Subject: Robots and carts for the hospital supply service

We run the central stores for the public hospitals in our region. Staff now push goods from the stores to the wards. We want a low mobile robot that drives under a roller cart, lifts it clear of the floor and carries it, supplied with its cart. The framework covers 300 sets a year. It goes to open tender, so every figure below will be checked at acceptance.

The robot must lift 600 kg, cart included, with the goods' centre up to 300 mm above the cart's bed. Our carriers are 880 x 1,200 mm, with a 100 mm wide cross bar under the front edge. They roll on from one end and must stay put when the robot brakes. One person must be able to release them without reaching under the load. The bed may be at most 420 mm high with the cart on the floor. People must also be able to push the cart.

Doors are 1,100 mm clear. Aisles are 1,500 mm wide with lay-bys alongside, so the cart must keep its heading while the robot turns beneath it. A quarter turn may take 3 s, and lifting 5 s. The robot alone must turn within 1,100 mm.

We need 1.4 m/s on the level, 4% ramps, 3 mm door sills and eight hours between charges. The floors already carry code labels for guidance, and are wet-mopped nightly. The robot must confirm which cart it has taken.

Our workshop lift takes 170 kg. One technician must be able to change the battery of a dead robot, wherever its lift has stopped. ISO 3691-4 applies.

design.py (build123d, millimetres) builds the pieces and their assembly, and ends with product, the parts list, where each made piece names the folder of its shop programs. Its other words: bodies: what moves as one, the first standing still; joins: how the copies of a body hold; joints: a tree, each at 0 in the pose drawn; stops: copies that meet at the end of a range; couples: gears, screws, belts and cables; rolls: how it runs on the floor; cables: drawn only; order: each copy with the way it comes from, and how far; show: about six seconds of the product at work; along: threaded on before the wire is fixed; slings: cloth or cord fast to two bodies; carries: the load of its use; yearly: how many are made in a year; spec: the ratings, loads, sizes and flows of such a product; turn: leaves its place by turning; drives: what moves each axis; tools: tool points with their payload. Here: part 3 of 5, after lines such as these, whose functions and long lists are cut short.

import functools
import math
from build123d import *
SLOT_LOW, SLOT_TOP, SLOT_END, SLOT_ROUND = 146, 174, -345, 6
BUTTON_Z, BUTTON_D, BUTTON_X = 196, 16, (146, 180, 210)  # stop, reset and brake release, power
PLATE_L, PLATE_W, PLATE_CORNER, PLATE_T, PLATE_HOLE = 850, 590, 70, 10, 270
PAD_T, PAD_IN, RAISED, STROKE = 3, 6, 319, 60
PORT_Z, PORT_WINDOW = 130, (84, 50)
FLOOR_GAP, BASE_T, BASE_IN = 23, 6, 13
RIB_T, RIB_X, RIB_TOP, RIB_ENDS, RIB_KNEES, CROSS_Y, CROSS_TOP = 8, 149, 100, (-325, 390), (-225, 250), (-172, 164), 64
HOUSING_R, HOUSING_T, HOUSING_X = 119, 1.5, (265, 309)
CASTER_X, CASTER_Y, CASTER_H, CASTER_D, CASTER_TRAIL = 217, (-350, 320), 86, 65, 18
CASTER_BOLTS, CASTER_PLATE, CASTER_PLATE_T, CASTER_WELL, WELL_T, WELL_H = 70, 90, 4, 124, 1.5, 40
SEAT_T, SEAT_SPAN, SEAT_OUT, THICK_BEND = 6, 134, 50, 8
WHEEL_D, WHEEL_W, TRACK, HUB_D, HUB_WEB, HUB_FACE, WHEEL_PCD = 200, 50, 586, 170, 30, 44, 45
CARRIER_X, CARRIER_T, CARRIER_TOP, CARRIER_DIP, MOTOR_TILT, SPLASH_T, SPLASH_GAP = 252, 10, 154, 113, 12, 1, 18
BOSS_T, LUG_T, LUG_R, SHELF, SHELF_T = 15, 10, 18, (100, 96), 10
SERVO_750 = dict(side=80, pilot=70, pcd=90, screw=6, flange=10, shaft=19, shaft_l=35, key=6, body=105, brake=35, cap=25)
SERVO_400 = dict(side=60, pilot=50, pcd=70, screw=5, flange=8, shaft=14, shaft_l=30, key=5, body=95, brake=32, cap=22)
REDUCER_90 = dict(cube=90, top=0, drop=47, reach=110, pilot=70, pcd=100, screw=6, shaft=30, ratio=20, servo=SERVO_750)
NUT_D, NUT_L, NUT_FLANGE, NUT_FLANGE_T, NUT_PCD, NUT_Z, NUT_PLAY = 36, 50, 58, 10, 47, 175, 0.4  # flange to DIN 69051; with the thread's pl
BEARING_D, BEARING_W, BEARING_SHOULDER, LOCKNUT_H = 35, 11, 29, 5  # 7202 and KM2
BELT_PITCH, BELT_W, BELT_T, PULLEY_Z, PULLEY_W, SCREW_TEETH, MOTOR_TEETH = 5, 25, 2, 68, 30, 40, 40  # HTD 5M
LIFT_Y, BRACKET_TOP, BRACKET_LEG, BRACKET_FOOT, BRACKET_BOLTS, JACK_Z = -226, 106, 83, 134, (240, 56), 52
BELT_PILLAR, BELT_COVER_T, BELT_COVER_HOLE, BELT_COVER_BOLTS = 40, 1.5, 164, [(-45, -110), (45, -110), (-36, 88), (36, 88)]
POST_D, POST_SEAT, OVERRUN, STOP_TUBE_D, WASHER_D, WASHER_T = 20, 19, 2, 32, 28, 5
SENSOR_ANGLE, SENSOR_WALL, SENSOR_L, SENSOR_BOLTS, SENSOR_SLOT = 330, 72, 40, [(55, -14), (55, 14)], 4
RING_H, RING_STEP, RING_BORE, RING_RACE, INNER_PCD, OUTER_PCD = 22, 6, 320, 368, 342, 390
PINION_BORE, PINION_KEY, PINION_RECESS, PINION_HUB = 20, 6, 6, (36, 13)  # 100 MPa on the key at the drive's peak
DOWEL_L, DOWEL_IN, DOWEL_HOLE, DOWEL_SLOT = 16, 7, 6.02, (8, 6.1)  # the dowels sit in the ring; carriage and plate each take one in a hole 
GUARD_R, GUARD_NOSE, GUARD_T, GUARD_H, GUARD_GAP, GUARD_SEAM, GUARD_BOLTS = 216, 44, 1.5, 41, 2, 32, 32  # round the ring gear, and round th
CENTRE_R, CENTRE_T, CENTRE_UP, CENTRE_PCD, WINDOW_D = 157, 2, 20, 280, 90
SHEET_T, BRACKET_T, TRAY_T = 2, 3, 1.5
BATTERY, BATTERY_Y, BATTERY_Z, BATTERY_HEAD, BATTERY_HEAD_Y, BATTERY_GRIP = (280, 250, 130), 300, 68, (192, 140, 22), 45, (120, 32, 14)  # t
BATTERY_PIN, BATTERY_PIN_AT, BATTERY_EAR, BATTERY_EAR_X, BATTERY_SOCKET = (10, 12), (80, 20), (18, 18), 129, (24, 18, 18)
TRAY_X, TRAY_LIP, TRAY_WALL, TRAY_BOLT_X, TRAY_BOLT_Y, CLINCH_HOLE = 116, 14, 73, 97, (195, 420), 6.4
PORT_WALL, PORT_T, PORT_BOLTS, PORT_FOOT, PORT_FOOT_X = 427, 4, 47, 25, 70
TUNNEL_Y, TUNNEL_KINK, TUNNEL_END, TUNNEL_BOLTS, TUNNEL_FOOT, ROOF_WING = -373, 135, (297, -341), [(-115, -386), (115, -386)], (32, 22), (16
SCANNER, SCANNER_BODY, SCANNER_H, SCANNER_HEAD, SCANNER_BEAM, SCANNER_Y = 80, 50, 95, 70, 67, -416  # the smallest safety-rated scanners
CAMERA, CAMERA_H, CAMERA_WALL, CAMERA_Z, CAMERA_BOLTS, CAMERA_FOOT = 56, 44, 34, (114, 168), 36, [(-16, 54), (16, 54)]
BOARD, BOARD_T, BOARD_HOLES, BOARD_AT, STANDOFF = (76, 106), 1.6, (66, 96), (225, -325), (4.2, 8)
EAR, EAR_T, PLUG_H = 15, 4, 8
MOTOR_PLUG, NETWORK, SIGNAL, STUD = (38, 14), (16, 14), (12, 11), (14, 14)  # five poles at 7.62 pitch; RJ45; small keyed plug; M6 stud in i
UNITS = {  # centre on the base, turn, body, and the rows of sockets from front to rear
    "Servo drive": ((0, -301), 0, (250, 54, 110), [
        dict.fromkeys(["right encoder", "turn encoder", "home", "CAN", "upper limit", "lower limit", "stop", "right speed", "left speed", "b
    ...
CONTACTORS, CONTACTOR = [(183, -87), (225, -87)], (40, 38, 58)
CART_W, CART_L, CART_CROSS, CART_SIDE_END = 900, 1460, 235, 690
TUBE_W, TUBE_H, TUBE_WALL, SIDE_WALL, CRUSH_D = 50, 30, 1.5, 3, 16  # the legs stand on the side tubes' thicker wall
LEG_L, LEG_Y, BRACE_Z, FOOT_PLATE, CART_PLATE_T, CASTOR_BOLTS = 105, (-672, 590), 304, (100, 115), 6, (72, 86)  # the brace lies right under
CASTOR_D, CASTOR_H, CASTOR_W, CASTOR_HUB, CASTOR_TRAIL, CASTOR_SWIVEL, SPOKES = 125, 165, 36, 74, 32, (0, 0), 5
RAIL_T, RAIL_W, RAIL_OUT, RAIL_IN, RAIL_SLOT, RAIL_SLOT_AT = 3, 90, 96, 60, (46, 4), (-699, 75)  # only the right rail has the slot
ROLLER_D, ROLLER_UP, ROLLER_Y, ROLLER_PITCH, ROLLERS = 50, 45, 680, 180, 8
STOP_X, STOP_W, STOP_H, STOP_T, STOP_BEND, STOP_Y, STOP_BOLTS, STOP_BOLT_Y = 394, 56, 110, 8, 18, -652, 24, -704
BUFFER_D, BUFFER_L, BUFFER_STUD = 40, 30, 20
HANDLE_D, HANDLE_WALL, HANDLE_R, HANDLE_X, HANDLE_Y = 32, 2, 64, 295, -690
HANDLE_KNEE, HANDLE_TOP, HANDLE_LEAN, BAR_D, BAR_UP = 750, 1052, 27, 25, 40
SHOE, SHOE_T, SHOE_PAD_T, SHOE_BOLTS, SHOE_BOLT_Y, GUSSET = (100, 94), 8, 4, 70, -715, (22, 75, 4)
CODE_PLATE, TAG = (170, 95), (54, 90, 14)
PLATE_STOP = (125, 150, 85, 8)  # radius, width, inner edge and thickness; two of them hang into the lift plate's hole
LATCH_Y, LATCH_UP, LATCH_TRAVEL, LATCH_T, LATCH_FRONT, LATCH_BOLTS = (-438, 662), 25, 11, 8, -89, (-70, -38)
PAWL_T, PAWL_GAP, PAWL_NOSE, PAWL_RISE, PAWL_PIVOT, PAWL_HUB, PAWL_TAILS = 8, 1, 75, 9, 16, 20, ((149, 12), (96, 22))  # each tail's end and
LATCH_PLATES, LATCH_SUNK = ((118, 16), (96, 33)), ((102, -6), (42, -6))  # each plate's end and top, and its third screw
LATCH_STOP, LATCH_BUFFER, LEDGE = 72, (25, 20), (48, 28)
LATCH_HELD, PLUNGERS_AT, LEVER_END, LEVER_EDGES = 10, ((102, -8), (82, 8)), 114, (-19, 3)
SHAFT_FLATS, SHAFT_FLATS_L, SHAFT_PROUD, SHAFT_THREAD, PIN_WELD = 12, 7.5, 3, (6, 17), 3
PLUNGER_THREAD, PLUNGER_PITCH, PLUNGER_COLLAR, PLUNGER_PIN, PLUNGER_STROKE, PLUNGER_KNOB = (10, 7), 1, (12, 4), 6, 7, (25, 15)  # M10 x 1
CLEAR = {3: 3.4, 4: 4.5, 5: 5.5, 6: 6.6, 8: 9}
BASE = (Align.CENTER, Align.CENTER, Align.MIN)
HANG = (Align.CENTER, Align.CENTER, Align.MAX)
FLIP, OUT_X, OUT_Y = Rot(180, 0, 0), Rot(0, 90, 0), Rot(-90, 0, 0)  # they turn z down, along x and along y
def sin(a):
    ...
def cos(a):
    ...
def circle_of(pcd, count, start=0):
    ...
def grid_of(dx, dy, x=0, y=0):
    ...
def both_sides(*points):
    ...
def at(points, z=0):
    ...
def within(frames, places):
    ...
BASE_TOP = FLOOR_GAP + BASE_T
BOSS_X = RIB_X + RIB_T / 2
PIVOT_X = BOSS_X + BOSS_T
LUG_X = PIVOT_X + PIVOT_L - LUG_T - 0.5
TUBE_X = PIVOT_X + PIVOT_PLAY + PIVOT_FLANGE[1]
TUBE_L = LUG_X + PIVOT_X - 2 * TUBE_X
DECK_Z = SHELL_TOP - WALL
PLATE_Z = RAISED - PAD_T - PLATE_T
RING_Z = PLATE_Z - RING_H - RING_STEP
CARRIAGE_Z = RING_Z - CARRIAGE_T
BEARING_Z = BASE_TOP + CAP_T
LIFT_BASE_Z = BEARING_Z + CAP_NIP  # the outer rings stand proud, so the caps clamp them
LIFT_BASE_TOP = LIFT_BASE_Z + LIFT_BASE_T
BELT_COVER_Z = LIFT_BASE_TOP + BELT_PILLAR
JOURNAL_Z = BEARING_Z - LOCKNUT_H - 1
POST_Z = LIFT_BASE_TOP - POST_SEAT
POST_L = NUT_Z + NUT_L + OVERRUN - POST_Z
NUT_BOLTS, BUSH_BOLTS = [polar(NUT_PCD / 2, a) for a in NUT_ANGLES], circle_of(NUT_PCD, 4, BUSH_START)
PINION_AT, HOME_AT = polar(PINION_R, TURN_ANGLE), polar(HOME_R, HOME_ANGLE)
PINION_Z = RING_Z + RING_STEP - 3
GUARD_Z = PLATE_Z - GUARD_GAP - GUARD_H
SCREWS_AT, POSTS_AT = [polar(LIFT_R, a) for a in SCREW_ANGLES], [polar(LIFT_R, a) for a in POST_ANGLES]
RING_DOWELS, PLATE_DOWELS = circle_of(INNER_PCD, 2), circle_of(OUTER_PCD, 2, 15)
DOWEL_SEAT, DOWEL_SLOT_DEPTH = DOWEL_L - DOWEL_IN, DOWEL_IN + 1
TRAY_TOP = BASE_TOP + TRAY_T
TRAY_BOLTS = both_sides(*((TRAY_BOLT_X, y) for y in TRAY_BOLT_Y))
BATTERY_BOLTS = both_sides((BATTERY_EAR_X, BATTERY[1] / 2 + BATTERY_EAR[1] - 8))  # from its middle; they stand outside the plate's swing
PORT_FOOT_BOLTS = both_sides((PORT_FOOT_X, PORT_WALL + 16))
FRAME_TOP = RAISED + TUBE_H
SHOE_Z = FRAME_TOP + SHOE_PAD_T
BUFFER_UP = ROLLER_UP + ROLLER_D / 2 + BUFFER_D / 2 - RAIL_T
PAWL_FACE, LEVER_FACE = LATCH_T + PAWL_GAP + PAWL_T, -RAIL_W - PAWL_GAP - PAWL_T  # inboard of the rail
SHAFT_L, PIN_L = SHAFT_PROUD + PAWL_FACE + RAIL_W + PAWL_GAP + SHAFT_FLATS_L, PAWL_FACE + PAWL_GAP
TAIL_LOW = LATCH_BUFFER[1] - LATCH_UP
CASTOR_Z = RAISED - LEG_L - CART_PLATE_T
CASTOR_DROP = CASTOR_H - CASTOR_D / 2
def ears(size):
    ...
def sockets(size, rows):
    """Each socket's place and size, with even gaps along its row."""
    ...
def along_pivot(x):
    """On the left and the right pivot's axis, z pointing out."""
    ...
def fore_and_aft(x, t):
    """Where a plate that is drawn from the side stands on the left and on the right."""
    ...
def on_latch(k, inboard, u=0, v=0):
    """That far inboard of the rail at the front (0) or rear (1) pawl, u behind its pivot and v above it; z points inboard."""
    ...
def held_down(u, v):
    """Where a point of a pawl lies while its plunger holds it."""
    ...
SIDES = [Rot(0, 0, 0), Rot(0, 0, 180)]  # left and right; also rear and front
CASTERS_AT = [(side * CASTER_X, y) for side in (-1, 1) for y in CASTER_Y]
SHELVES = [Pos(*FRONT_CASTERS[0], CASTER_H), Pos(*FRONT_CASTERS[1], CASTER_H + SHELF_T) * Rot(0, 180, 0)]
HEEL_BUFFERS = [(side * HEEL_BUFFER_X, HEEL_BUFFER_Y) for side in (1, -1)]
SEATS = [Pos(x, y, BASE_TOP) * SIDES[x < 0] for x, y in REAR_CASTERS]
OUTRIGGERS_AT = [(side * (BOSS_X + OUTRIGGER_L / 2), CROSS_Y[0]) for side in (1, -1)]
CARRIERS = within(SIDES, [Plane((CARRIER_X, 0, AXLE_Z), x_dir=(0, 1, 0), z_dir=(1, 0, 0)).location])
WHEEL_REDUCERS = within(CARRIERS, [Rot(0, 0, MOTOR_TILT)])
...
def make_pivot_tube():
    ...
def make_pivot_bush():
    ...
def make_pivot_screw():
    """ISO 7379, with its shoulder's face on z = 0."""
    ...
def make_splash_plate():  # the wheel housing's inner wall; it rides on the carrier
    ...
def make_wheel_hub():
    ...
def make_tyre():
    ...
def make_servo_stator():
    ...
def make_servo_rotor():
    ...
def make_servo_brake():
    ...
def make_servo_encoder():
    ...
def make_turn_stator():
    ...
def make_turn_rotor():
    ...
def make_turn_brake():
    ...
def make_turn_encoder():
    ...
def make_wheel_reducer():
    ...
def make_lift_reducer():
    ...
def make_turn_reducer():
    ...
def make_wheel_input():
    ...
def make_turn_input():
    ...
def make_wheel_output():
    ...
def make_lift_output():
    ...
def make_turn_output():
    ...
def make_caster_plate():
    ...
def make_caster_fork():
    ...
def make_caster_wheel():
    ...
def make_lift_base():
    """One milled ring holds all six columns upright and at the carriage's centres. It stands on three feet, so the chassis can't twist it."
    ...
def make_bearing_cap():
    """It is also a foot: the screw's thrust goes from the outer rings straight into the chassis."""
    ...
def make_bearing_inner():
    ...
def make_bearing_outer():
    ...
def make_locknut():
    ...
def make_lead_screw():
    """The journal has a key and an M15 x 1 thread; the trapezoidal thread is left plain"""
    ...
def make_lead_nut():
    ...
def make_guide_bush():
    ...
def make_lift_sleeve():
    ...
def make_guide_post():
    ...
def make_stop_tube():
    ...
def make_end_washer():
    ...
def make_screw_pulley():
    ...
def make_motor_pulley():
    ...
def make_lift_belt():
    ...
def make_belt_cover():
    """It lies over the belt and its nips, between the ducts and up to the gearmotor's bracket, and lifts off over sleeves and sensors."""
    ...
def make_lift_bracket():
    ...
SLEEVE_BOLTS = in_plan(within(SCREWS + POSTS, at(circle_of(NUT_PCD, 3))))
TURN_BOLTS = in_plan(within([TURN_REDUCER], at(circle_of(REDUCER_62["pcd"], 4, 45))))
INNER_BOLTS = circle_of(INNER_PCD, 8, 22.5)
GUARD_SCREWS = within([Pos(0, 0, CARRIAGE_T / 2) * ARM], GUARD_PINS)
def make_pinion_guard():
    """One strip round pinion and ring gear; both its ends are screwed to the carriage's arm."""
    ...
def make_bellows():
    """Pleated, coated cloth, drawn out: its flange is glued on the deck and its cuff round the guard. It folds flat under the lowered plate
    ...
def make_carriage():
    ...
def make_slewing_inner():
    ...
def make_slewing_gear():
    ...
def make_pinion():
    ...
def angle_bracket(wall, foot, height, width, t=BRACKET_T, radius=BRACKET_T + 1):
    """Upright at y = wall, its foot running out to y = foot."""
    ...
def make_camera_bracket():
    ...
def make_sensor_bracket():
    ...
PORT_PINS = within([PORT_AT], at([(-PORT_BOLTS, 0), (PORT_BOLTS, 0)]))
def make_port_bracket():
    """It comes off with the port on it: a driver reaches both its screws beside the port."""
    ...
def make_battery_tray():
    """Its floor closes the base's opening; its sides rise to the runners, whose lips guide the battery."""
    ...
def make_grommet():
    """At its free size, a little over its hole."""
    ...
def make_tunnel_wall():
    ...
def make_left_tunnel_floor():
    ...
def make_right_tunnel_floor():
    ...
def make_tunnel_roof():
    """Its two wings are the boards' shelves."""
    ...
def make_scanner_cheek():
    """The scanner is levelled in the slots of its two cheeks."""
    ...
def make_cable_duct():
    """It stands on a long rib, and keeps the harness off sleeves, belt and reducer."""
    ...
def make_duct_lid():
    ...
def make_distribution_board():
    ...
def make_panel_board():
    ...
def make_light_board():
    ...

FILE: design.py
# ---------------------------------------------------------------- bought electrical units
def cased_unit(size, rows, fins=0):
    """A case with two mounting ears, and studs and keyed sockets on top."""
    with BuildPart() as part:
        Box(*size, align=BASE)
        fillet(part.edges().filter_by(Axis.Z), 2)
        if fins:
            with Locations((0, size[1] / 2, 8)), GridLocations((size[0] - 16) / fins, 1, fins, 1):
                Box(size[0] / fins / 2, 16, size[2] - 16, align=BASE, mode=Mode.SUBTRACT)
        Box(size[0] + 2 * EAR, min(size[1] - 4, 30), EAR_T, align=BASE)
        holes(CLEAR[5], EAR_T, at(ears(size), EAR_T))
        for place, kind in sockets(size, rows).values():
            with Locations(place):
                if kind == STUD:
                    Cylinder(STUD[0] / 2, PLUG_H, align=BASE)
                else:
                    Box(*kind, PLUG_H, align=BASE)
    return part.part


def make_servo_drive():
    return cased_unit(*UNITS["Servo drive"][2:], fins=20)


def make_computer():
    return cased_unit(*UNITS["Computer"][2:], fins=10)


def make_safety_controller():
    return cased_unit(*UNITS["Safety controller"][2:])


def make_converter():
    return cased_unit(*UNITS["Converter"][2:], fins=6)


def make_fuse_panel():
    return cased_unit(*UNITS["Fuse panel"][2:])


def make_inertial_sensor():
    return cased_unit(*UNITS["Inertial sensor"][2:])


def make_speaker():
    with BuildPart() as part:
        add(cased_unit(*UNITS["Speaker"][2:]))
        Cone(15, 5, 6, align=BASE, mode=Mode.SUBTRACT)
    return part.part


CONTACTOR_STUDS = [(-11, -7), (11, -7), (0, 11)]  # in, out, and the plug of coil and mirror contact


def make_contactor():
    with BuildPart() as part:
        disc(CONTACTOR[1], 0, CONTACTOR[2])
        Box(CONTACTOR[0] + 2 * EAR - 4, 16, EAR_T, align=BASE)
        holes(CLEAR[5], EAR_T, at(ears(CONTACTOR), EAR_T))
        with Locations(*at(CONTACTOR_STUDS, CONTACTOR[2])):
            Cylinder(5, PLUG_H, align=BASE)
    return part.part


BATTERY_PLUGS = [Pos(x, y, BATTERY[2]) * Rot(0, 0, a) for x, y, a in ((108, -20, 0), (108, 10, 0), (105, 85, 90), (-108, 10, 180), (-108, -20, 180))]  # minus, plus, charge, CAN, on and off


def make_battery():
    (d, length), (w, reach, h) = BATTERY_PIN, BATTERY_GRIP
    with BuildPart() as part:
        Box(*BATTERY, align=BASE)
        fillet(part.edges().filter_by(Axis.Y), 4)
        with Locations((0, BATTERY_HEAD_Y, BATTERY[2])):
            Box(*BATTERY_HEAD, align=BASE)
        with Locations(*BATTERY_PLUGS):
            Box(*BATTERY_SOCKET, align=BASE)
        with Locations((0, BATTERY_HEAD_Y + BATTERY_HEAD[1] / 2, BATTERY[2] + BATTERY_HEAD[2] - h / 2 - 2)):  # handle
            Box(w, reach, h, align=(Align.CENTER, Align.MIN, Align.CENTER))
            Box(w - 20, reach - 8, h, align=(Align.CENTER, Align.MIN, Align.CENTER), mode=Mode.SUBTRACT)
        with Locations(*both_sides((BATTERY_EAR_X, BATTERY[1] / 2))):
            Box(*BATTERY_EAR, EAR_T, align=(Align.CENTER, Align.MIN, Align.MIN))
        holes(CLEAR[5], EAR_T, at(BATTERY_BOLTS, EAR_T))
        pin = revolve(turned([(0, 0), (d / 2, 0), (d / 2, length / 2), (d / 5, length), (0, length)]), Axis.Z, mode=Mode.PRIVATE)
        with Locations(*[Pos(x, -BATTERY[1] / 2, z) * Rot(90, 0, 0) for x, z in both_sides(BATTERY_PIN_AT)]):
            add(pin)
    return part.part


def make_charge_port():
    w, h = PORT_WINDOW[0] - 6, PORT_WINDOW[1] - 6
    with BuildPart() as part:
        Box(2 * PORT_BOLTS + 14, h, PORT_T, align=BASE)
        with BuildSketch():
            RectangleRounded(w, h, 4)
        extrude(amount=27)
        with BuildSketch(Plane.XY.offset(27)):
            RectangleRounded(w - 6, h - 6, 6)
        extrude(amount=-16, taper=15, mode=Mode.SUBTRACT)
        for points, d in (([(-20, 0), (20, 0)], 10), ([(0, -6), (0, 6)], 4)):  # power and CAN pins
            with Locations(*at(points, 10)):
                Cylinder(d / 2, 9, align=BASE)
        with Locations((w / 2, -14, 12)):
            Box(12, 12, 12)
        holes(CLEAR[4], PORT_T, at([(-PORT_BOLTS, 0), (PORT_BOLTS, 0)], PORT_T))
    return part.part


SCANNER_PLUG = Pos(0, SCANNER / 2 - 9, -PLUG_H) * FLIP


def make_scanner():
    with BuildPart() as part:
        Box(SCANNER, SCANNER, SCANNER_BODY, align=BASE)
        fillet(part.edges().filter_by(Axis.Z), 6)
        r = SCANNER_HEAD / 2
        revolve(outline([(0, SCANNER_BODY), (r - 5, SCANNER_BODY), (r, SCANNER_H - 12), (r, SCANNER_H, 3), (0, SCANNER_H)], Plane.XZ), Axis.Z)
        with Locations(SCANNER_PLUG):
            Cylinder(7, PLUG_H, align=HANG)
        holes(5, 9, SCANNER_PINS)
    return part.part


def make_camera():
    """It looks along +z, with a ring of lamps round the lens."""
    with BuildPart() as part:
        Box(CAMERA, CAMERA, CAMERA_H)
        fillet(part.edges().filter_by(Axis.Z), 5)
        Box(CAMERA - 8, CAMERA_WALL, 20, align=(Align.CENTER, Align.MIN, Align.CENTER))
        disc(18, 0, CAMERA_H / 2 + 6)
        with Locations(*at(circle_of(40, 8), CAMERA_H / 2)):
            Cylinder(2.5, 2, align=BASE)
        with Locations((0, -CAMERA / 2, 0)):
            Box(11, 16, 11)
        holes(4, 9, [Pos(x, CAMERA_WALL, 0) * OUT_Y for x in (-CAMERA_BOLTS / 2, CAMERA_BOLTS / 2)])
    return part.part


def make_proximity_sensor():
    with BuildPart() as part:
        disc(12, 6 - SENSOR_L, 0)
        disc(9, -SENSOR_L, 0)
    return part.part


def make_antenna():
    with BuildPart() as part:
        Box(50, 20, 9, align=BASE)
        fillet(part.edges().filter_by(Axis.Z), 4)
    return part.part


def button_barrel(length):
    disc(BUTTON_D, -14, 0)
    disc(BUTTON_D - 1, -length, 0)


def make_stop_button():
    with BuildPart() as part:
        button_barrel(30)
        revolve(outline([(0, 0), (11, 0), (11, 5), (8, 6), (8, 9), (14, 10), (14, 17, 4), (0, 19)], Plane.XZ), Axis.Z)
    return part.part


def make_push_button():
    with BuildPart() as part:
        button_barrel(26)
        revolve(turned([(0, 0), (10.5, 0), (10.5, 1), (9, 2.5), (7.5, 2.5), (7.5, 1.5), (7, 1.5), (7, 3), (0, 3.5)]), Axis.Z)
    return part.part


def make_button_nut():
    with BuildPart() as part:
        revolve(turned(bush_section(BUTTON_D, 22, 4)), Axis.Z)
    return part.part


# ---------------------------------------------------------------- cart
def tube_corner(wall):
    return wall + 1.5


def tube(length, wall=TUBE_WALL):
    """Rectangular tube along x."""
    with BuildSketch(Plane.YZ) as section:
        RectangleRounded(TUBE_W, TUBE_H, tube_corner(wall))
        RectangleRounded(TUBE_W - 2 * wall, TUBE_H - 2 * wall, tube_corner(0), mode=Mode.SUBTRACT)
    return extrude(section.sketch, length / 2, both=True)


def plain_tube(length):
    with BuildPart() as part:
        tube(length)
    return part.part


SIDE_L, CROSS_L, SPINE_L, BRACE_L = CART_L / 2 + CART_SIDE_END, CART_W - 2 * TUBE_W, 2 * CART_CROSS - TUBE_W, CART_W - 2 * TUBE_H
END_Y = (TUBE_W - CART_L) / 2


def make_end_tube():
    with BuildPart() as part:
        tube(CART_W)
        for side in (-1, 1):
            split(bisect_by=Plane((side * (CART_W - TUBE_W) / 2, 0, 0), z_dir=(-side, -1, 0)))
        holes(CRUSH_D + 0.2, TUBE_H, at([(x, y - END_Y) for x, y in CART_BOLTS], TUBE_H / 2))
    return part.part


def make_side_tube():
    with BuildPart() as part:
        tube(SIDE_L, SIDE_WALL)
        split(bisect_by=Plane(((TUBE_W - SIDE_L) / 2, 0, 0), z_dir=(1, -1, 0)))
    return part.part


def make_cross_tube():
    return plain_tube(CROSS_L)


def make_spine_tube():
    return plain_tube(SPINE_L)


def make_brace_tube():
    return plain_tube(BRACE_L)


def make_leg():
    return plain_tube(LEG_L)


def make_crush_sleeve():
    with BuildPart() as part:
        disc(CRUSH_D, 0, TUBE_H)
        chamfer(part.edges().filter_by(GeomType.CIRCLE), 1)  # for the welds, which are dressed flush
        holes(CLEAR[8], TUBE_H, [Pos(0, 0, TUBE_H)])
    return part.part


def make_tube_plug():  # its gripping ribs are drawn as the tube's bore
    with BuildPart() as part:
        with BuildSketch():
            RectangleRounded(TUBE_W, TUBE_H, tube_corner(SIDE_WALL))
        extrude(amount=4)
        with BuildSketch():
            RectangleRounded(TUBE_W - 2 * SIDE_WALL, TUBE_H - 2 * SIDE_WALL, tube_corner(0))
            RectangleRounded(TUBE_W - 11, TUBE_H - 11, 1, mode=Mode.SUBTRACT)
        extrude(amount=-14)
    return part.part


def bolted_plate(size, points, t=CART_PLATE_T):
    with BuildPart() as part:
        with BuildSketch():
            RectangleRounded(*size, 6)
        extrude(amount=t)
        holes(CLEAR[8], t, at(points, t))
    return part.part


def make_foot_plate():
    return bolted_plate(FOOT_PLATE, grid_of(*CASTOR_BOLTS) + [(0, 0)])


def make_handle_shoe():
    return bolted_plate(SHOE, SHOE_HOLES + [(0, 0)], SHOE_T)


def make_shoe_pad():
    return bolted_plate(SHOE, SHOE_HOLES, SHOE_PAD_T)


def make_code_plate():
    with BuildPart() as part:
        with BuildSketch():
            RectangleRounded(*CODE_PLATE, 5)
        extrude(amount=RAIL_T)
    return part.part


def make_plate_stop():
    """It keeps a knock from pushing the cart off the lift plate."""
    r, width, inner, t = PLATE_STOP
    with BuildPart() as part:
        with BuildSketch() as sketch:
            Circle(r)
            with Locations((0, inner)):
                Rectangle(width, r, align=(Align.CENTER, Align.MIN), mode=Mode.INTERSECT)
            fillet(sketch.vertices(), 4)
        extrude(amount=t)
    return part.part


def make_cart_tag():
    with BuildPart() as part:
        with BuildSketch():
            RectangleRounded(*TAG[:2], 6)
        extrude(amount=TAG[2])
        fillet(part.edges().group_by(Axis.Z)[-1], 3)
    return part.part


def rail(side):
    """A channel whose tall outer wall, at x = 0, guides the load."""
    t = RAIL_T
    line = [(-side * t / 2, RAIL_OUT), (-side * t / 2, t / 2), (side * (t / 2 - RAIL_W), t / 2), (side * (t / 2 - RAIL_W), RAIL_IN)]
    with BuildPart() as part:
        extrude(folded(line, t, t, Plane.XZ), CART_L / 2, both=True)
        fillet(part.edges().filter_by(Axis.X).filter_by(lambda e: e.center().Z > RAIL_IN - 1), 8)
        holes(8.4, RAIL_W, [Pos(0, y, ROLLER_UP) * Rot(0, side * 90, 0) for y in ROLLER_YS])
        holes(CLEAR[8], t, at([(side * (STOP_X - CART_W / 2) + x, STOP_BOLT_Y) for x, y in STOP_HOLES], t))
        own = Pos(-side * CART_W / 2, 0, -FRAME_TOP)
        holes(CLEAR[8], t, [own * on_latch(side < 0, 0, *p) for p in LATCH_HOLES[side < 0]])
        if side > 0:  # for the front pawl's shaft and plunger
            holes(PAWL_PIVOT + 2, t, [own * on_latch(0, 0)])
            holes(PAWL_PIVOT + 0.4, t, [own * on_latch(0, t - RAIL_W)])
            holes(PLUNGER_PIN + 0.5, t, [own * on_latch(0, t - RAIL_W, *held_down(*PLUNGERS_AT[0]))])
        else:
            with BuildSketch(Plane.YZ):
                with Locations(RAIL_SLOT_AT):
                    SlotOverall(*RAIL_SLOT)
            extrude(amount=t, both=True, mode=Mode.SUBTRACT)
    return part.part


def make_right_rail():
    return rail(-1)


def make_left_rail():
    return rail(1)


AXLE_L, AXLE_D = RAIL_W - 2 * RAIL_T, 12


def make_roller():
    with BuildPart() as part:
        revolve(turned(bush_section(AXLE_D + 0.1, ROLLER_D, AXLE_L - 4.2, 3)), Axis.Z)
    return part.part


def make_roller_axle():
    with BuildPart() as part:
        disc(AXLE_D, 0, AXLE_L)
        disc(AXLE_D + 10, 0, 2)
        disc(AXLE_D + 10, AXLE_L - 2, AXLE_L)
        holes(8, 16, [Pos(0, 0, AXLE_L), FLIP])
    return part.part


BUFFER_SEAT = Pos(0, STOP_T / 2, BUFFER_UP) * OUT_Y

def make_end_stop():
    with BuildPart() as part:
        angle_bracket(0, 2 - CART_L / 2 - STOP_Y, STOP_H, STOP_W, STOP_T, STOP_BEND)
        fillet(part.edges().filter_by(Axis.Y).group_by(Axis.Z)[-1], 8)
        holes(CLEAR[8], STOP_T, [*at(STOP_HOLES, STOP_T), BUFFER_SEAT])
    return part.part


def make_buffer():
    with BuildPart() as part:
        disc(BUFFER_D, 0, BUFFER_L)
        fillet(part.edges().sort_by(Axis.Z)[-1], 5)
        disc(8, -BUFFER_STUD, 0)
    return part.part


def latch_plate(k):
    """Drawn from the side, about the pivot, with room for a roller's bolt and for the buffer; the ledge closes that notch."""
    (end, top), low, half, face = LATCH_PLATES[k], -LATCH_UP, LATCH_BUFFER[0] / 2 + 1.5, Pos(0, 0, LATCH_T / 2) if k else FLIP * Pos(0, 0, LATCH_T / 2)
    roller = min((y - LATCH_Y[k] for y in ROLLER_YS), key=abs), ROLLER_UP - LATCH_UP
    notch = [(LATCH_STOP - half, low), (LATCH_STOP - half, TAIL_LOW + 3, 4), (LATCH_STOP + half, TAIL_LOW + 3, 4), (LATCH_STOP + half, low)]
    with BuildPart() as part:
        with BuildSketch():
            add(outline([(LATCH_FRONT, -PAWL_PIVOT, 3), (-PAWL_HUB, -PAWL_PIVOT, 10), (0, low, 10), *notch, (end, low), (end, top, 4),
                         *([(LATCH_STOP, top, 4), (LATCH_STOP - half, PAWL_PIVOT, 4)] if k else []), (LATCH_FRONT, PAWL_PIVOT, 3)]))
            with Locations(roller):
                Circle(11, mode=Mode.SUBTRACT)
        extrude(amount=LATCH_T / 2, both=True)
        holes(PAWL_PIVOT + 0.2, LATCH_T, [face])
        holes(CLEAR[8], LATCH_T, [Pos(u, 0) * face for u in LATCH_BOLTS])
        sunk(8, LATCH_T, [Pos(*LATCH_SUNK[k]) * face])
        if k:
            holes(PLUNGER_PIN + 0.5, LATCH_T, [Pos(*held_down(*PLUNGERS_AT[1])) * face])
    return part.part


def make_latch_plate():
    return latch_plate(0)


def make_rear_latch_plate():
    return latch_plate(1)


def make_latch_ledge():
    with BuildPart() as part:
        with BuildSketch():
            RectangleRounded(*LEDGE[::-1], 3)
        extrude(amount=-LATCH_T)
        holes(CLEAR[6], LATCH_T, [Pos()])
    return part.part


def make_latch_buffer():
    with BuildPart() as part:
        disc(LATCH_BUFFER[0], 0, LATCH_BUFFER[1])
        chamfer(part.edges().filter_by(GeomType.CIRCLE), 0.5)
        holes(6, 7, [FLIP])
    return part.part


def pawl(k):
    """Drawn from the side, about its pivot. The tail outweighs the nose and lies on the buffer; pressed right down, the chin meets the plate's first screw."""
    (tail, back), top = PAWL_TAILS[k], ROLLER_UP + ROLLER_D / 2 + PAWL_RISE - LATCH_UP
    chin = 13 / 2 - LATCH_BOLTS[0] * sin(LATCH_TRAVEL)
    with BuildPart() as part:
        extrude(outline([(-PAWL_NOSE, chin, 3), (-PAWL_HUB - 10, chin, 12), (4 - PAWL_HUB, -PAWL_HUB, 16), (8, -PAWL_HUB, 20), (LATCH_STOP - 24, TAIL_LOW, 20), (tail, TAIL_LOW, 4),
                         (tail, back, 4), (30, PAWL_HUB + 2, 20), (6 - PAWL_NOSE, top, 3), (-PAWL_NOSE, top, 1)]), PAWL_T / 2, both=True)
        holes(PAWL_PIVOT + 0.2, PAWL_T, [Pos(0, 0, PAWL_T / 2)])
        if k:
            holes(PLUNGER_THREAD[0], PAWL_T, [Pos(*PLUNGERS_AT[1], PAWL_T / 2)])
    return part.part


def make_front_pawl():
    return pawl(0)


def make_rear_pawl():
    return pawl(1)


def make_pawl_shaft():
    """Welded into the front pawl; it turns in the latch plate and the rail's outer wall, and two flats take the lever"""
    with BuildPart() as part:
        disc(PAWL_PIVOT, 0, SHAFT_L)
        chamfer(part.edges().filter_by(GeomType.CIRCLE), 1)
        tapped(*SHAFT_THREAD, [Pos(0, 0, SHAFT_L)])
        with Locations(*at([(0, side * SHAFT_FLATS) for side in (-1, 1)], SHAFT_L)):
            Box(2 * PAWL_PIVOT, SHAFT_FLATS, SHAFT_FLATS_L, align=HANG, mode=Mode.SUBTRACT)
    return part.part


def make_pawl_pin():
    """The rear pawl's pivot; it is welded into its plate from the back, in the large chamfer, and dressed flush"""
    with BuildPart() as part:
        disc(PAWL_PIVOT, 0, PIN_L)
        chamfer(part.edges().sort_by(Axis.Z)[0], PIN_WELD)
        chamfer(part.edges().sort_by(Axis.Z)[-1], 1)
        holes(6, PIN_L, [Pos(0, 0, PIN_L)])
    return part.part


def make_release_lever():
    """It is cranked under a roller's screw, and its weight adds to the tail's"""
    (low, high), hub = LEVER_EDGES, PAWL_PIVOT
    with BuildPart() as part:
        with BuildSketch() as eye:
            Circle(PAWL_PIVOT / 2 + 0.1)
            Rectangle(2 * PAWL_PIVOT, SHAFT_FLATS + 0.2, mode=Mode.INTERSECT)
        extrude(outline([(-hub, low, 14), (LEVER_END, low, 10), (LEVER_END, high, 10), (hub + 9, high, 8), (hub - 4, hub, 8), (-hub, hub, 14)]), PAWL_T / 2, both=True)
        extrude(eye.sketch, PAWL_T / 2, both=True, mode=Mode.SUBTRACT)
        holes(PLUNGER_THREAD[0], PAWL_T, [Pos(*PLUNGERS_AT[0], PAWL_T / 2)])
    return part.part


def make_plunger_body():
    with BuildPart() as part:
        disc(PLUNGER_THREAD[0], -PLUNGER_THREAD[1], 0)
        hexagon(PLUNGER_COLLAR[0], 0, PLUNGER_COLLAR[1])
        disc(PLUNGER_PIN + 0.05, -PLUNGER_THREAD[1], PLUNGER_COLLAR[1], Mode.SUBTRACT)
    return part.part


def make_plunger_pin():
    """With its knob, drawn back in the rest position; a quarter turn lets its spring push it out"""
    knob = PLUNGER_COLLAR[1] + PLUNGER_STROKE
    with BuildPart() as part:
        disc(PLUNGER_PIN, -PLUNGER_THREAD[1], knob)
        chamfer(part.edges().sort_by(Axis.Z)[0], 0.5)
        r, top = PLUNGER_KNOB[0] / 2, knob + PLUNGER_KNOB[1]
        revolve(outline([(0, knob), (r - 4, knob), (r - 4, top - 9, 2), (r, top - 6, 1), (r, top, 3), (0, top)], Plane.XZ), Axis.Z)
    return part.part


HANDLE_RISE = HANDLE_KNEE - SHOE_Z - SHOE_T
HANDLE_REACH = (HANDLE_TOP - HANDLE_KNEE) / cos(HANDLE_LEAN)


def make_handle():
    half = [(0, 0), (0, HANDLE_RISE), (-HANDLE_REACH * sin(HANDLE_LEAN), HANDLE_RISE + HANDLE_REACH * cos(HANDLE_LEAN))]
    with BuildPart() as part:
        with BuildLine() as path:
            FilletPolyline(*[(-HANDLE_X, *p) for p in half], *[(HANDLE_X, *p) for p in half[::-1]], radius=HANDLE_R)
        with BuildSketch():
            with Locations((-HANDLE_X, 0)):
                Circle(HANDLE_D / 2)
                Circle(HANDLE_D / 2 - HANDLE_WALL, mode=Mode.SUBTRACT)
        sweep(path=path.wire())
    return part.part


BAR_L, BAR_PLAY = 2 * HANDLE_X - 22, 0.3


def make_crossbar():
    with BuildPart() as part:
        with BuildSketch(Plane.YZ):
            Circle(BAR_D / 2)
            Circle(BAR_D / 2 - HANDLE_WALL, mode=Mode.SUBTRACT)
        extrude(amount=BAR_L / 2, both=True)
        holes(HANDLE_D, 2 * BAR_D, at([(side * (HANDLE_X - BAR_PLAY), 0) for side in (-1, 1)], BAR_D))
    return part.part


def make_gusset():
    with BuildPart() as part:
        extrude(outline([(0, 0), (GUSSET[0], 0), (GUSSET[0] - 7, GUSSET[1] - 12, 30), (2, GUSSET[1]), (0, GUSSET[1])]), GUSSET[2] / 2, both=True)
    return part.part


def make_castor_plate():
    with BuildPart() as part:
        add(Pos(0, 0, -CART_PLATE_T) * bolted_plate(FOOT_PLATE, grid_of(*CASTOR_BOLTS)))
        disc(56, -14, 0)
    return part.part


def castor_cheeks(trail):
    """Crown, cheeks and axle bolt."""
    cheek = [(-30, -14), (trail - 24, -CASTOR_DROP - 16, 18), (trail + 24, -CASTOR_DROP - 16, 18), (32, -14)]
    extrude(outline(cheek, Plane.YZ), 26, both=True)
    with Locations((0, 0, -20)):
        Box(44, 200, 200, align=HANG, mode=Mode.SUBTRACT)
    with Locations(Pos(0, trail, -CASTOR_DROP) * OUT_X):
        Cylinder(6, 72)
    with BuildSketch(Plane.YZ.offset(26), Plane.YZ.offset(-33)) as nuts:
        with Locations((trail, -CASTOR_DROP)):
            RegularPolygon(10, 6)
    extrude(nuts.sketch, 7)


def make_swivel_fork():
    with BuildPart() as part:
        castor_cheeks(CASTOR_TRAIL)
        disc(76, -24, -14)
        extrude(folded([(-25, -41), (-72, -41), (-94, -58), (-112, -58)], 3, 6, Plane.YZ), 20, both=True)  # brake pedal
        extrude(folded([(-50, -41), (-84, -41), (-100, -31)], 3, 6, Plane.YZ), 9, both=True)  # its release
        extrude(outline([(-22, -24), (-36, -24), (-42, -40), (-60, -40), (-52, -70, 5), (-22, -52)], Plane.YZ), 15, both=True)
    return part.part


def make_rigid_fork():
    with BuildPart() as part:
        castor_cheeks(0)
    return part.part


def make_castor_hub():
    with BuildPart() as part:
        revolve(turned([(6.05, -21), (14, -21), (14, -8), (CASTOR_HUB / 2 - 5, -8), (CASTOR_HUB / 2 - 5, -CASTOR_W / 2), (CASTOR_HUB / 2, -CASTOR_W / 2),
                        (CASTOR_HUB / 2, CASTOR_W / 2), (CASTOR_HUB / 2 - 5, CASTOR_W / 2), (CASTOR_HUB / 2 - 5, 8), (14, 8), (14, 21), (6.05, 21)]), Axis.Z)
        with BuildSketch():
            Circle(CASTOR_HUB / 2 - 6)
            Circle(17, mode=Mode.SUBTRACT)
            with PolarLocations(CASTOR_HUB / 4, SPOKES):
                Rectangle(CASTOR_HUB / 2, 9, mode=Mode.SUBTRACT)
        extrude(amount=CASTOR_W, both=True, mode=Mode.SUBTRACT)
    return part.part


def make_castor_tyre():
    with BuildPart() as part:
        revolve(outline([(CASTOR_HUB / 2, -CASTOR_W / 2), (CASTOR_D / 2, -CASTOR_W / 2, 14), (CASTOR_D / 2, CASTOR_W / 2, 14), (CASTOR_HUB / 2, CASTOR_W / 2)], Plane.XZ), Axis.Z)
    return part.part


# ---------------------------------------------------------------- standard fasteners
KEY = {3: 2.5, 4: 3, 5: 4, 6: 5, 8: 6}
SPANNER = {4: 7, 6: 10, 8: 13, 12: 18}


@functools.cache
def screw(standard, d, length):
    r, head = d / 2, {"ISO4762": {4: 7, 5: 8.5, 6: 10, 8: 13}, "ISO7380": {4: 7.6, 5: 9.5, 8: 14}, "ISO7045": {3: 5.6}, "flanged": {5: 11.8}}.get(standard, {}).get(d, 0) / 2
    top = {"ISO4762": [(r, 0), (head, 0), (head, 0.9 * d), (head - 0.5, d), (0, d)],
           "ISO7380": [(r, 0), (head, 0), (head, 0.1 * d), (0.75 * head, 0.4 * d), (0.45 * head, 0.55 * d), (0, 0.55 * d)],
           "flanged": [(r, 0), (head, 0), (head, 0.2 * d), (0.73 * head, 0.2 * d), (0.6 * head, 0.42 * d), (0.37 * head, 0.55 * d), (0, 0.55 * d)],
           "ISO7045": [(r, 0), (head, 0), (head, 0.35 * d), (0.6 * head, 0.8 * d), (0, 0.8 * d)],
           "ISO10642": [(r, -0.62 * d), (1.12 * d, 0), (0, 0)]}.get(standard, [(r, 0), (0, 0)])
    with BuildPart() as part:
        revolve(turned([(0, -length), (r - 0.5, -length), (r, 0.5 - length), *top]), Axis.Z)
        if standard == "ISO4017":
            hexagon(SPANNER[d], 0, 0.66 * d)
        else:
            hexagon(KEY[d] * (1 if standard == "ISO4762" else 0.7), top[-1][1] - 0.4 * d, d, Mode.SUBTRACT)
    return part.part


def make_nut(d, height):
    with BuildPart() as part:
        hexagon(SPANNER[d], 0, height)
        disc(d, 0, height, Mode.SUBTRACT)
    return part.part


def make_lock_nut():
    with BuildPart() as part:
        hexagon(SPANNER[8], 0, 6.8)
        disc(12.2, 6.8, 9.2)  # the collar with the nylon ring
        disc(8, 0, 9.2, Mode.SUBTRACT)
    return part.part


def make_standoff():
    with BuildPart() as part:
        disc(STANDOFF[0], 0, STANDOFF[1])
        disc(3, 0, STANDOFF[1], Mode.SUBTRACT)
    return part.part


def make_clinch_nut():
    with BuildPart() as part:
        disc(8.7, 0, 2)
        disc(CLINCH_HOLE, -0.9, 0)
        disc(5, -0.9, 2, Mode.SUBTRACT)
    return part.part


def make_clinch_stud():
    with BuildPart() as part:
        disc(5, 0, 12)
    return part.part


def make_washer():
    with BuildPart() as part:
        disc(12, 0, 1.6)
        disc(6.4, 0, 1.6, Mode.SUBTRACT)
    return part.part


def make_dowel(length):
    with BuildPart() as part:
        disc(6, 0, length)
        chamfer(part.edges().filter_by(GeomType.CIRCLE), 0.6)
    return part.part


def make_pillar(d, height):
    """A hexagon spacer with a stud below and a thread above."""
    with BuildPart() as part:
        hexagon(SPANNER[d], 0, height)
        disc(d, -d - 2, 0)
        holes(d, 2 * d, [Pos(0, 0, height)])
    return part.part


if __name__ == "__main__":
    base_plate, long_rib, cross_rib, caster_seat = make_base_plate(), make_long_rib(), make_cross_rib(), make_caster_seat()
    wheel_housing, bumper = make_wheel_housing(), make_bumper()
    caster_plate, caster_fork, caster_wheel = make_caster_plate(), make_caster_fork(), make_caster_wheel()
    outrigger, pivot_boss, pivot_lug, well_collar = make_outrigger(), make_pivot_boss(), make_pivot_lug(), make_well_collar()
    carrier, caster_shelf, pivot_tube, pivot_bush, splash_plate = make_carrier(), make_caster_shelf(), make_pivot_tube(), make_pivot_bush(), make_splash_plate()
    pivot_screw, heel_buffer = make_pivot_screw(), make_heel_buffer()
    wheel_reducer, wheel_input, wheel_output = make_wheel_reducer(), make_wheel_input(), make_wheel_output()
    stator, rotor, brake, encoder = make_servo_stator(), make_servo_rotor(), make_servo_brake(), make_servo_encoder()
    wheel_hub, tyre = make_wheel_hub(), make_tyre()
    bearing_cap, bearing_inner, bearing_outer = make_bearing_cap(), make_bearing_inner(), make_bearing_outer()
    locknut, lead_screw, lead_nut, screw_pulley = make_locknut(), make_lead_screw(), make_lead_nut(), make_screw_pulley()
    lift_sleeve, guide_post, stop_tube, guide_bush, end_washer = make_lift_sleeve(), make_guide_post(), make_stop_tube(), make_guide_bush(), make_end_washer()
    camera, sensor, contactor, antenna = make_camera(), make_proximity_sensor(), make_contactor(), make_antenna()
    lens, light_board, stop_button, push_button, button_nut = make_lens(), make_light_board(), make_stop_button(), make_push_button(), make_button_nut()
    stay, cover_post, harness_post, hood_post, cover_hook = make_stay(), make_cover_post(), make_harness_post(), make_hood_post(), make_cover_hook()
    cover_socket, cover_plug, cable_duct, duct_lid, scanner_cheek = make_cover_socket(), make_cover_plug(), make_cable_duct(), make_duct_lid(), make_scanner_cheek()
    centre_pillar, belt_pillar, standoff, clinch_stud = make_pillar(4, CENTRE_UP), make_pillar(4, BELT_PILLAR), make_standoff(), make_clinch_stud()
    clinch_nut, grommet = make_clinch_nut(), make_grommet()
    side_tube, cross_tube, spine_tube, leg, foot_plate = make_side_tube(), make_cross_tube(), make_spine_tube(), make_leg(), make_foot_plate()
    crush_sleeve, tube_plug, shoe_pad, buffer, plate_stop = make_crush_sleeve(), make_tube_plug(), make_shoe_pad(), make_buffer(), make_plate_stop()
    latch_ledge, latch_buffer, plunger_body, plunger_pin = make_latch_ledge(), make_latch_buffer(), make_plunger_body(), make_plunger_pin()
    roller, roller_axle, end_stop, handle_shoe, gusset = make_roller(), make_roller_axle(), make_end_stop(), make_handle_shoe(), make_gusset()
    castor_plate, swivel_fork, rigid_fork, castor_hub, castor_tyre = make_castor_plate(), make_swivel_fork(), make_rigid_fork(), make_castor_hub(), make_castor_tyre()
    washer, dowel, nut_m6, nut_m8, thin_m12 = make_washer(), make_dowel(DOWEL_L), make_nut(6, 5.2), make_lock_nut(), make_nut(12, 6)

    def up(z):
        return Pos(0, 0, z)

    frame_z, jacks = RAISED + TUBE_H / 2, [Pos(side * BRACKET_LEG, 0, JACK_Z) * OUT_Y for side in (-1, 1)]
    washer_seats = [*at(POSTS_AT, POST_Z + POST_L), Pos(0, LIFT_Y, PULLEY_Z) * FLIP, Pos(*PINION_AT, PINION_Z + RING_H - PINION_RECESS),
                    on_latch(0, LEVER_FACE) * FLIP, on_latch(1, PIN_L)]
    latch_bolts = [on_latch(k, LATCH_T, *p) for k in range(2) for p in LATCH_HOLES[k]]
    castor_bolts = within(at(LEGS_AT, CASTOR_Z), at(grid_of(*CASTOR_BOLTS)))
    assembly = Compound(children=[
        up(FLOOR_GAP) * base_plate,  # Base plate-1
        *[p * long_rib for p in fore_and_aft(RIB_X - RIB_T / 2, RIB_T)],  # Long rib
        *[Pos(0, y, BASE_TOP) * Rot(90, 0, 0) * cross_rib for y in CROSS_Y],  # Cross rib
        *[p * Rot(90, 0, 0) * outrigger for p in at(OUTRIGGERS_AT, BASE_TOP)],  # Outrigger
        *[p * pivot_boss for p in fore_and_aft(BOSS_X, BOSS_T)],  # Pivot boss
        *[p * pivot_lug for p in fore_and_aft(LUG_X, LUG_T)],  # Pivot lug
        *[p * well_collar for p in at(CASTERS_AT, BASE_TOP)],  # Well collar
        *[p * caster_seat for p in SEATS],  # Caster seat
        SIDES[1] * up(BASE_TOP) * make_skirt(),  # Skirt-1
        up(BASE_TOP) * make_rear_skirt(),  # Rear skirt-1
        *[p * Pos(HOUSING_X[0], 0, BASE_TOP) * wheel_housing for p in SIDES],  # Wheel housing
        *[p * bumper for p in SIDES],  # Bumper
        *[p * BUMPER_LEAD * grommet for p in SIDES],  # Grommet
        up(BASE_TOP) * make_floor_window(),  # Floor window-1
        *[p * caster_plate for p in at(CASTERS_AT)],  # Caster plate
        *[p * caster_fork for p in at(CASTERS_AT)],  # Caster fork
        *[p * Pos(x, CASTER_TRAIL, CASTER_D / 2) * OUT_X * caster_wheel for p in at(CASTERS_AT) for x in (-16, 16)],  # Caster wheel
        *[p * FLIP * screw("ISO4762", 6, 10) for p in within(at(CASTERS_AT), at(grid_of(CASTER_BOLTS, CASTER_BOLTS), CASTER_H - CASTER_PLATE_T))],  # Caster screw

        *[p * carrier for p in fore_and_aft(CARRIER_X, CARRIER_T)],  # Carrier
        *[p * caster_shelf for p in SHELVES],  # Caster shelf
        *[p * pivot_tube for p in along_pivot(TUBE_X)],  # Pivot tube
        *[p * end * pivot_bush for p in along_pivot(TUBE_X) for end in (FLIP, up(TUBE_L))],  # Pivot bush
        *[p * pivot_screw for p in along_pivot(PIVOT_X)],  # Pivot screw
        *[p * heel_buffer for p in at(HEEL_BUFFERS, BASE_TOP)],  # Heel buffer
        *[p * up(CARRIER_T) * splash_plate for p in CARRIERS],  # Splash plate
        *[p * wheel_reducer for p in WHEEL_REDUCERS],  # Wheel reducer
        *[p * wheel_input for p in BIG_MOTORS[:2]],  # Wheel reducer input
        *[p * wheel_output for p in WHEEL_REDUCERS],  # Wheel reducer output
        *[p * screw("ISO4762", 6, 20) for p in within(WHEEL_REDUCERS, at(circle_of(REDUCER_90["pcd"], 4, 45), CARRIER_T + SPLASH_T))],  # Reducer screw
        *[p * stator for p in BIG_MOTORS],  # Servo stator
        *[p * rotor for p in BIG_MOTORS],  # Servo rotor
        *[p * brake for p in BIG_MOTORS],  # Servo brake
        *[p * encoder for p in BIG_MOTORS],  # Servo encoder
        *[p * FLIP * screw("ISO4762", 6, 20) for p in within(BIG_MOTORS, at(circle_of(SERVO_750["pcd"], 4, 45), -SERVO_750["flange"]))],  # Servo screw
        *[p * wheel_hub for p in WHEELS],  # Wheel hub
        *[p * tyre for p in WHEELS],  # Tyre
        *[p * screw("ISO10642", 6, 25) for p in within(WHEELS, at(circle_of(WHEEL_PCD, 6), HUB_FACE))],  # Wheel screw

        up(LIFT_BASE_Z) * make_lift_base(),  # Lift base-1
        *[p * up(BASE_TOP) * bearing_cap for p in CAPS],  # Bearing cap
        *[p * up(BEARING_Z + z) * bearing_inner for p in SCREWS for z in (0, BEARING_W)],  # Bearing inner ring
        *[p * up(BEARING_Z + z) * bearing_outer for p in SCREWS for z in (0, BEARING_W)],  # Bearing outer ring
        *[p * up(BEARING_Z - LOCKNUT_H) * locknut for p in SCREWS],  # Locknut
        *[p * FLIP * screw("ISO10642", 6, 20) for p in at(CAP_SCREWS, BASE_TOP)],  # Cap screw
        *[p * screw("ISO4762", 6, 14) for p in at(HOLD_DOWNS, BEARING_Z)],  # Foot screw
        *[p * up(JOURNAL_Z) * lead_screw for p in SCREWS],  # Lead screw
        *[p * up(NUT_Z) * lead_nut for p in SCREWS],  # Lead nut
        *[p * up(PULLEY_Z) * screw_pulley for p in SCREWS],  # Screw pulley
        *[p * up(NUT_Z + NUT_FLANGE_T) * lift_sleeve for p in SCREWS + POSTS],  # Lift sleeve
        *[p * FLIP * screw("ISO4762", 6, 20) for p in within(SCREWS, at(NUT_BOLTS, NUT_Z))],  # Nut screw
        *[p * up(POST_Z) * guide_post for p in POSTS],  # Guide post
        *[p * FLIP * screw("ISO10642", 6, 20) for p in at(POSTS_AT, LIFT_BASE_Z)],  # Guide post screw
        *[p * up(LIFT_BASE_TOP) * stop_tube for p in POSTS],  # Stop tube
        *[p * up(NUT_Z) * guide_bush for p in POSTS],  # Guide bush
        *[p * FLIP * screw("ISO4762", 6, 20) for p in within(POSTS, at(BUSH_BOLTS, NUT_Z))],  # Bush screw
        *[p * end_washer for p in washer_seats],  # End washer
        *[p * up(WASHER_T) * screw("ISO10642", 6, 20) for p in washer_seats],  # End screw
        Pos(0, LIFT_Y, BASE_TOP) * make_lift_bracket(),  # Lift bracket-1
        *[p * washer for p in at(grid_of(*BRACKET_BOLTS, 0, LIFT_Y), BASE_TOP + SEAT_T)],  # Bracket washer
        *[p * screw("ISO4762", 6, 14) for p in at(grid_of(*BRACKET_BOLTS, 0, LIFT_Y), BASE_TOP + SEAT_T + 1.6)],  # Bracket screw
        *[p * up(LIFT_Y + REDUCER_90["cube"] / 2 + 25) * screw("ISO4017", 6, 25) for p in jacks],  # Jack screw
        *[p * up(CROSS_Y[0] + RIB_T / 2) * nut_m6 for p in jacks],  # Jack nut
        LIFT_REDUCER * make_lift_reducer(),  # Lift reducer-1
        BIG_MOTORS[2] * wheel_input,  # Lift reducer input-1
        LIFT_REDUCER * make_lift_output(),  # Lift reducer output-1
        *[p * screw("ISO4762", 6, 16) for p in within([LIFT_REDUCER], at(circle_of(REDUCER_90["pcd"], 4, 45), SEAT_T))],  # Lift reducer screw
        Pos(0, LIFT_Y, PULLEY_Z) * make_motor_pulley(),  # Motor pulley-1
        up(PULLEY_Z + (PULLEY_W - BELT_W) / 2) * make_lift_belt(),  # Lift belt-1
        *[p * belt_pillar for p in at(BELT_COVER_BOLTS, LIFT_BASE_TOP)],  # Belt pillar
        up(BELT_COVER_Z) * make_belt_cover(),  # Belt cover-1
        *[p * screw("ISO7380", 4, 8) for p in at(BELT_COVER_BOLTS, BELT_COVER_Z + BELT_COVER_T)],  # Belt cover screw
        SENSOR_BRACKET * make_sensor_bracket(),  # Sensor bracket-1
        *[p * up(SENSOR_OUT) * sensor for p in LIMIT_SEATS],  # Limit sensor
        *[p * up(z) * thin_m12 for z in (0, -BRACKET_T - 6) for p in LIMIT_SEATS],  # Limit sensor nut
        up(CARRIAGE_Z) * make_carriage(),  # Carriage-1
        *[p * screw("ISO10642", 6, 25) for p in at(SLEEVE_BOLTS, RING_Z)],  # Sleeve screw

        up(RING_Z) * make_slewing_inner(),  # Slewing inner ring-1
        up(RING_Z + RING_STEP) * make_slewing_gear(),  # Slewing gear-1
        *[p * dowel for p in at(RING_DOWELS, RING_Z - DOWEL_IN) + at(PLATE_DOWELS, PLATE_Z - DOWEL_SEAT)],  # Dowel
        *[p * FLIP * screw("ISO10642", 6, 25) for p in at(INNER_BOLTS, CARRIAGE_Z)],  # Ring screw
        TURN_REDUCER * make_turn_reducer(),  # Turn reducer-1
        TURN_MOTOR * make_turn_input(),  # Turn reducer input-1
        TURN_REDUCER * make_turn_output(),  # Turn reducer output-1
        *[p * screw("ISO10642", 5, 25) for p in at(TURN_BOLTS, RING_Z)],  # Turn reducer screw
        TURN_MOTOR * make_turn_stator(),  # Turn stator-1
        TURN_MOTOR * make_turn_rotor(),  # Turn rotor-1
        TURN_MOTOR * make_turn_brake(),  # Turn brake-1
        TURN_MOTOR * make_turn_encoder(),  # Turn encoder-1
        *[p * FLIP * screw("ISO4762", 5, 16) for p in within([TURN_MOTOR], at(circle_of(SERVO_400["pcd"], 4, 45), -SERVO_400["flange"]))],  # Turn servo screw
        TURN_REDUCER * up(PINION_Z - CARRIAGE_Z) * make_pinion(),  # Pinion-1
        up(GUARD_Z) * ARM * make_pinion_guard(),  # Pinion guard-1
        *[up(CARRIAGE_Z) * p * up(GUARD_T) * screw("ISO7380", 4, 8) for p in GUARD_SCREWS],  # Guard screw
        up(DECK_Z) * ARM * make_bellows(),  # Bellows-1
        HOME_SEAT * sensor,  # Home sensor-1

        Pos(*HOME_AT, CARRIAGE_Z - 6) * thin_m12,  # Home sensor nut-1
        *[p * centre_pillar for p in at(circle_of(CENTRE_PCD, 3), RING_Z)],  # Centre pillar
        up(RING_Z + CENTRE_UP) * make_centre_cover(),  # Centre cover-1
        up(RING_Z + CENTRE_UP - SHEET_T) * make_camera_window(),  # Camera window-1
        *[p * screw("ISO7380", 4, 8) for p in at(circle_of(CENTRE_PCD, 3), RING_Z + CENTRE_UP + CENTRE_T)],  # Centre screw
        up(PLATE_Z) * make_lift_plate(),  # Lift plate-1
        *[p * screw("ISO10642", 8, 25) for p in at(circle_of(OUTER_PCD, 12), PLATE_Z + PLATE_T)],  # Plate screw
        up(RAISED - PAD_T) * make_top_pad(),  # Top pad-1

        up(BASE_TOP) * make_camera_bracket(),  # Camera bracket-1
        *[p * camera for p in CAMERAS],  # Camera
        *[p * screw("ISO4762", 4, 10) for p in CAMERA_PINS],  # Camera screw
        *[p * screw("ISO4762", 5, 10) for p in at(CAMERA_FOOT, BASE_TOP + BRACKET_T) + within([SENSOR_BRACKET], at(SENSOR_BOLTS, BRACKET_T))],  # Stand screw
        Pos(0, BATTERY_Y, BASE_TOP) * make_battery_tray(),  # Battery tray-1
        *[BATTERY_AT * p * FLIP * clinch_nut for p in at(BATTERY_BOLTS, -TRAY_T)],  # Tray nut
        *[p * screw("ISO4762", 5, 8) for p in at(TRAY_BOLTS, TRAY_TOP)],  # Tray screw
        BATTERY_AT * make_battery(),  # Battery-1
        *[BATTERY_AT * p * screw("ISO4762", 5, 10) for p in at(BATTERY_BOLTS, EAR_T)],  # Battery screw
        up(TRAY_TOP) * make_port_bracket(),  # Port bracket-1
        *[p * screw("ISO4762", 5, 12) for p in at(PORT_FOOT_BOLTS, TRAY_TOP + PORT_T)],  # Port bracket screw
        PORT_AT * make_charge_port(),  # Charge port-1
        *[p * up(PORT_T) * screw("ISO4762", 4, 8) for p in PORT_PINS],  # Port screw
        UNIT_AT["Servo drive"] * make_servo_drive(),  # Servo drive-1
        UNIT_AT["Computer"] * make_computer(),  # Computer-1
        UNIT_AT["Safety controller"] * make_safety_controller(),  # Safety controller-1
        UNIT_AT["Converter"] * make_converter(),  # Converter-1
        UNIT_AT["Fuse panel"] * make_fuse_panel(),  # Fuse panel-1
        UNIT_AT["Inertial sensor"] * make_inertial_sensor(),  # Inertial sensor-1
        UNIT_AT["Speaker"] * make_speaker(),  # Speaker-1
        *[p * contactor for p in CONTACTOR_AT],  # Contactor
        *[p * screw("ISO4762", 5, 10) for p in UNIT_BOLTS],  # Unit screw
        *[p * standoff for p in at(BOARD_BOLTS, SLOT_TOP)],  # Board standoff
        BOARDS[0] * make_distribution_board(),  # Distribution board-1
        BOARDS[1] * make_panel_board(),  # Panel board-1
        *[p * screw("ISO7045", 3, 6) for p in within(BOARDS, at(grid_of(*BOARD_HOLES), BOARD_T))],  # Board screw
        Pos() * make_tunnel_wall(),  # Tunnel wall-1
        Pos() * make_left_tunnel_floor(),  # Left tunnel floor-1
        Pos() * make_right_tunnel_floor(),  # Right tunnel floor-1
        up(SLOT_TOP) * make_tunnel_roof(),  # Tunnel roof-1
        *[p * screw("ISO4762", 5, 8) for p in at(TUNNEL_BOLTS, BASE_TOP + SHEET_T)],  # Tunnel screw
        SCANNER_AT * make_scanner(),  # Scanner-1
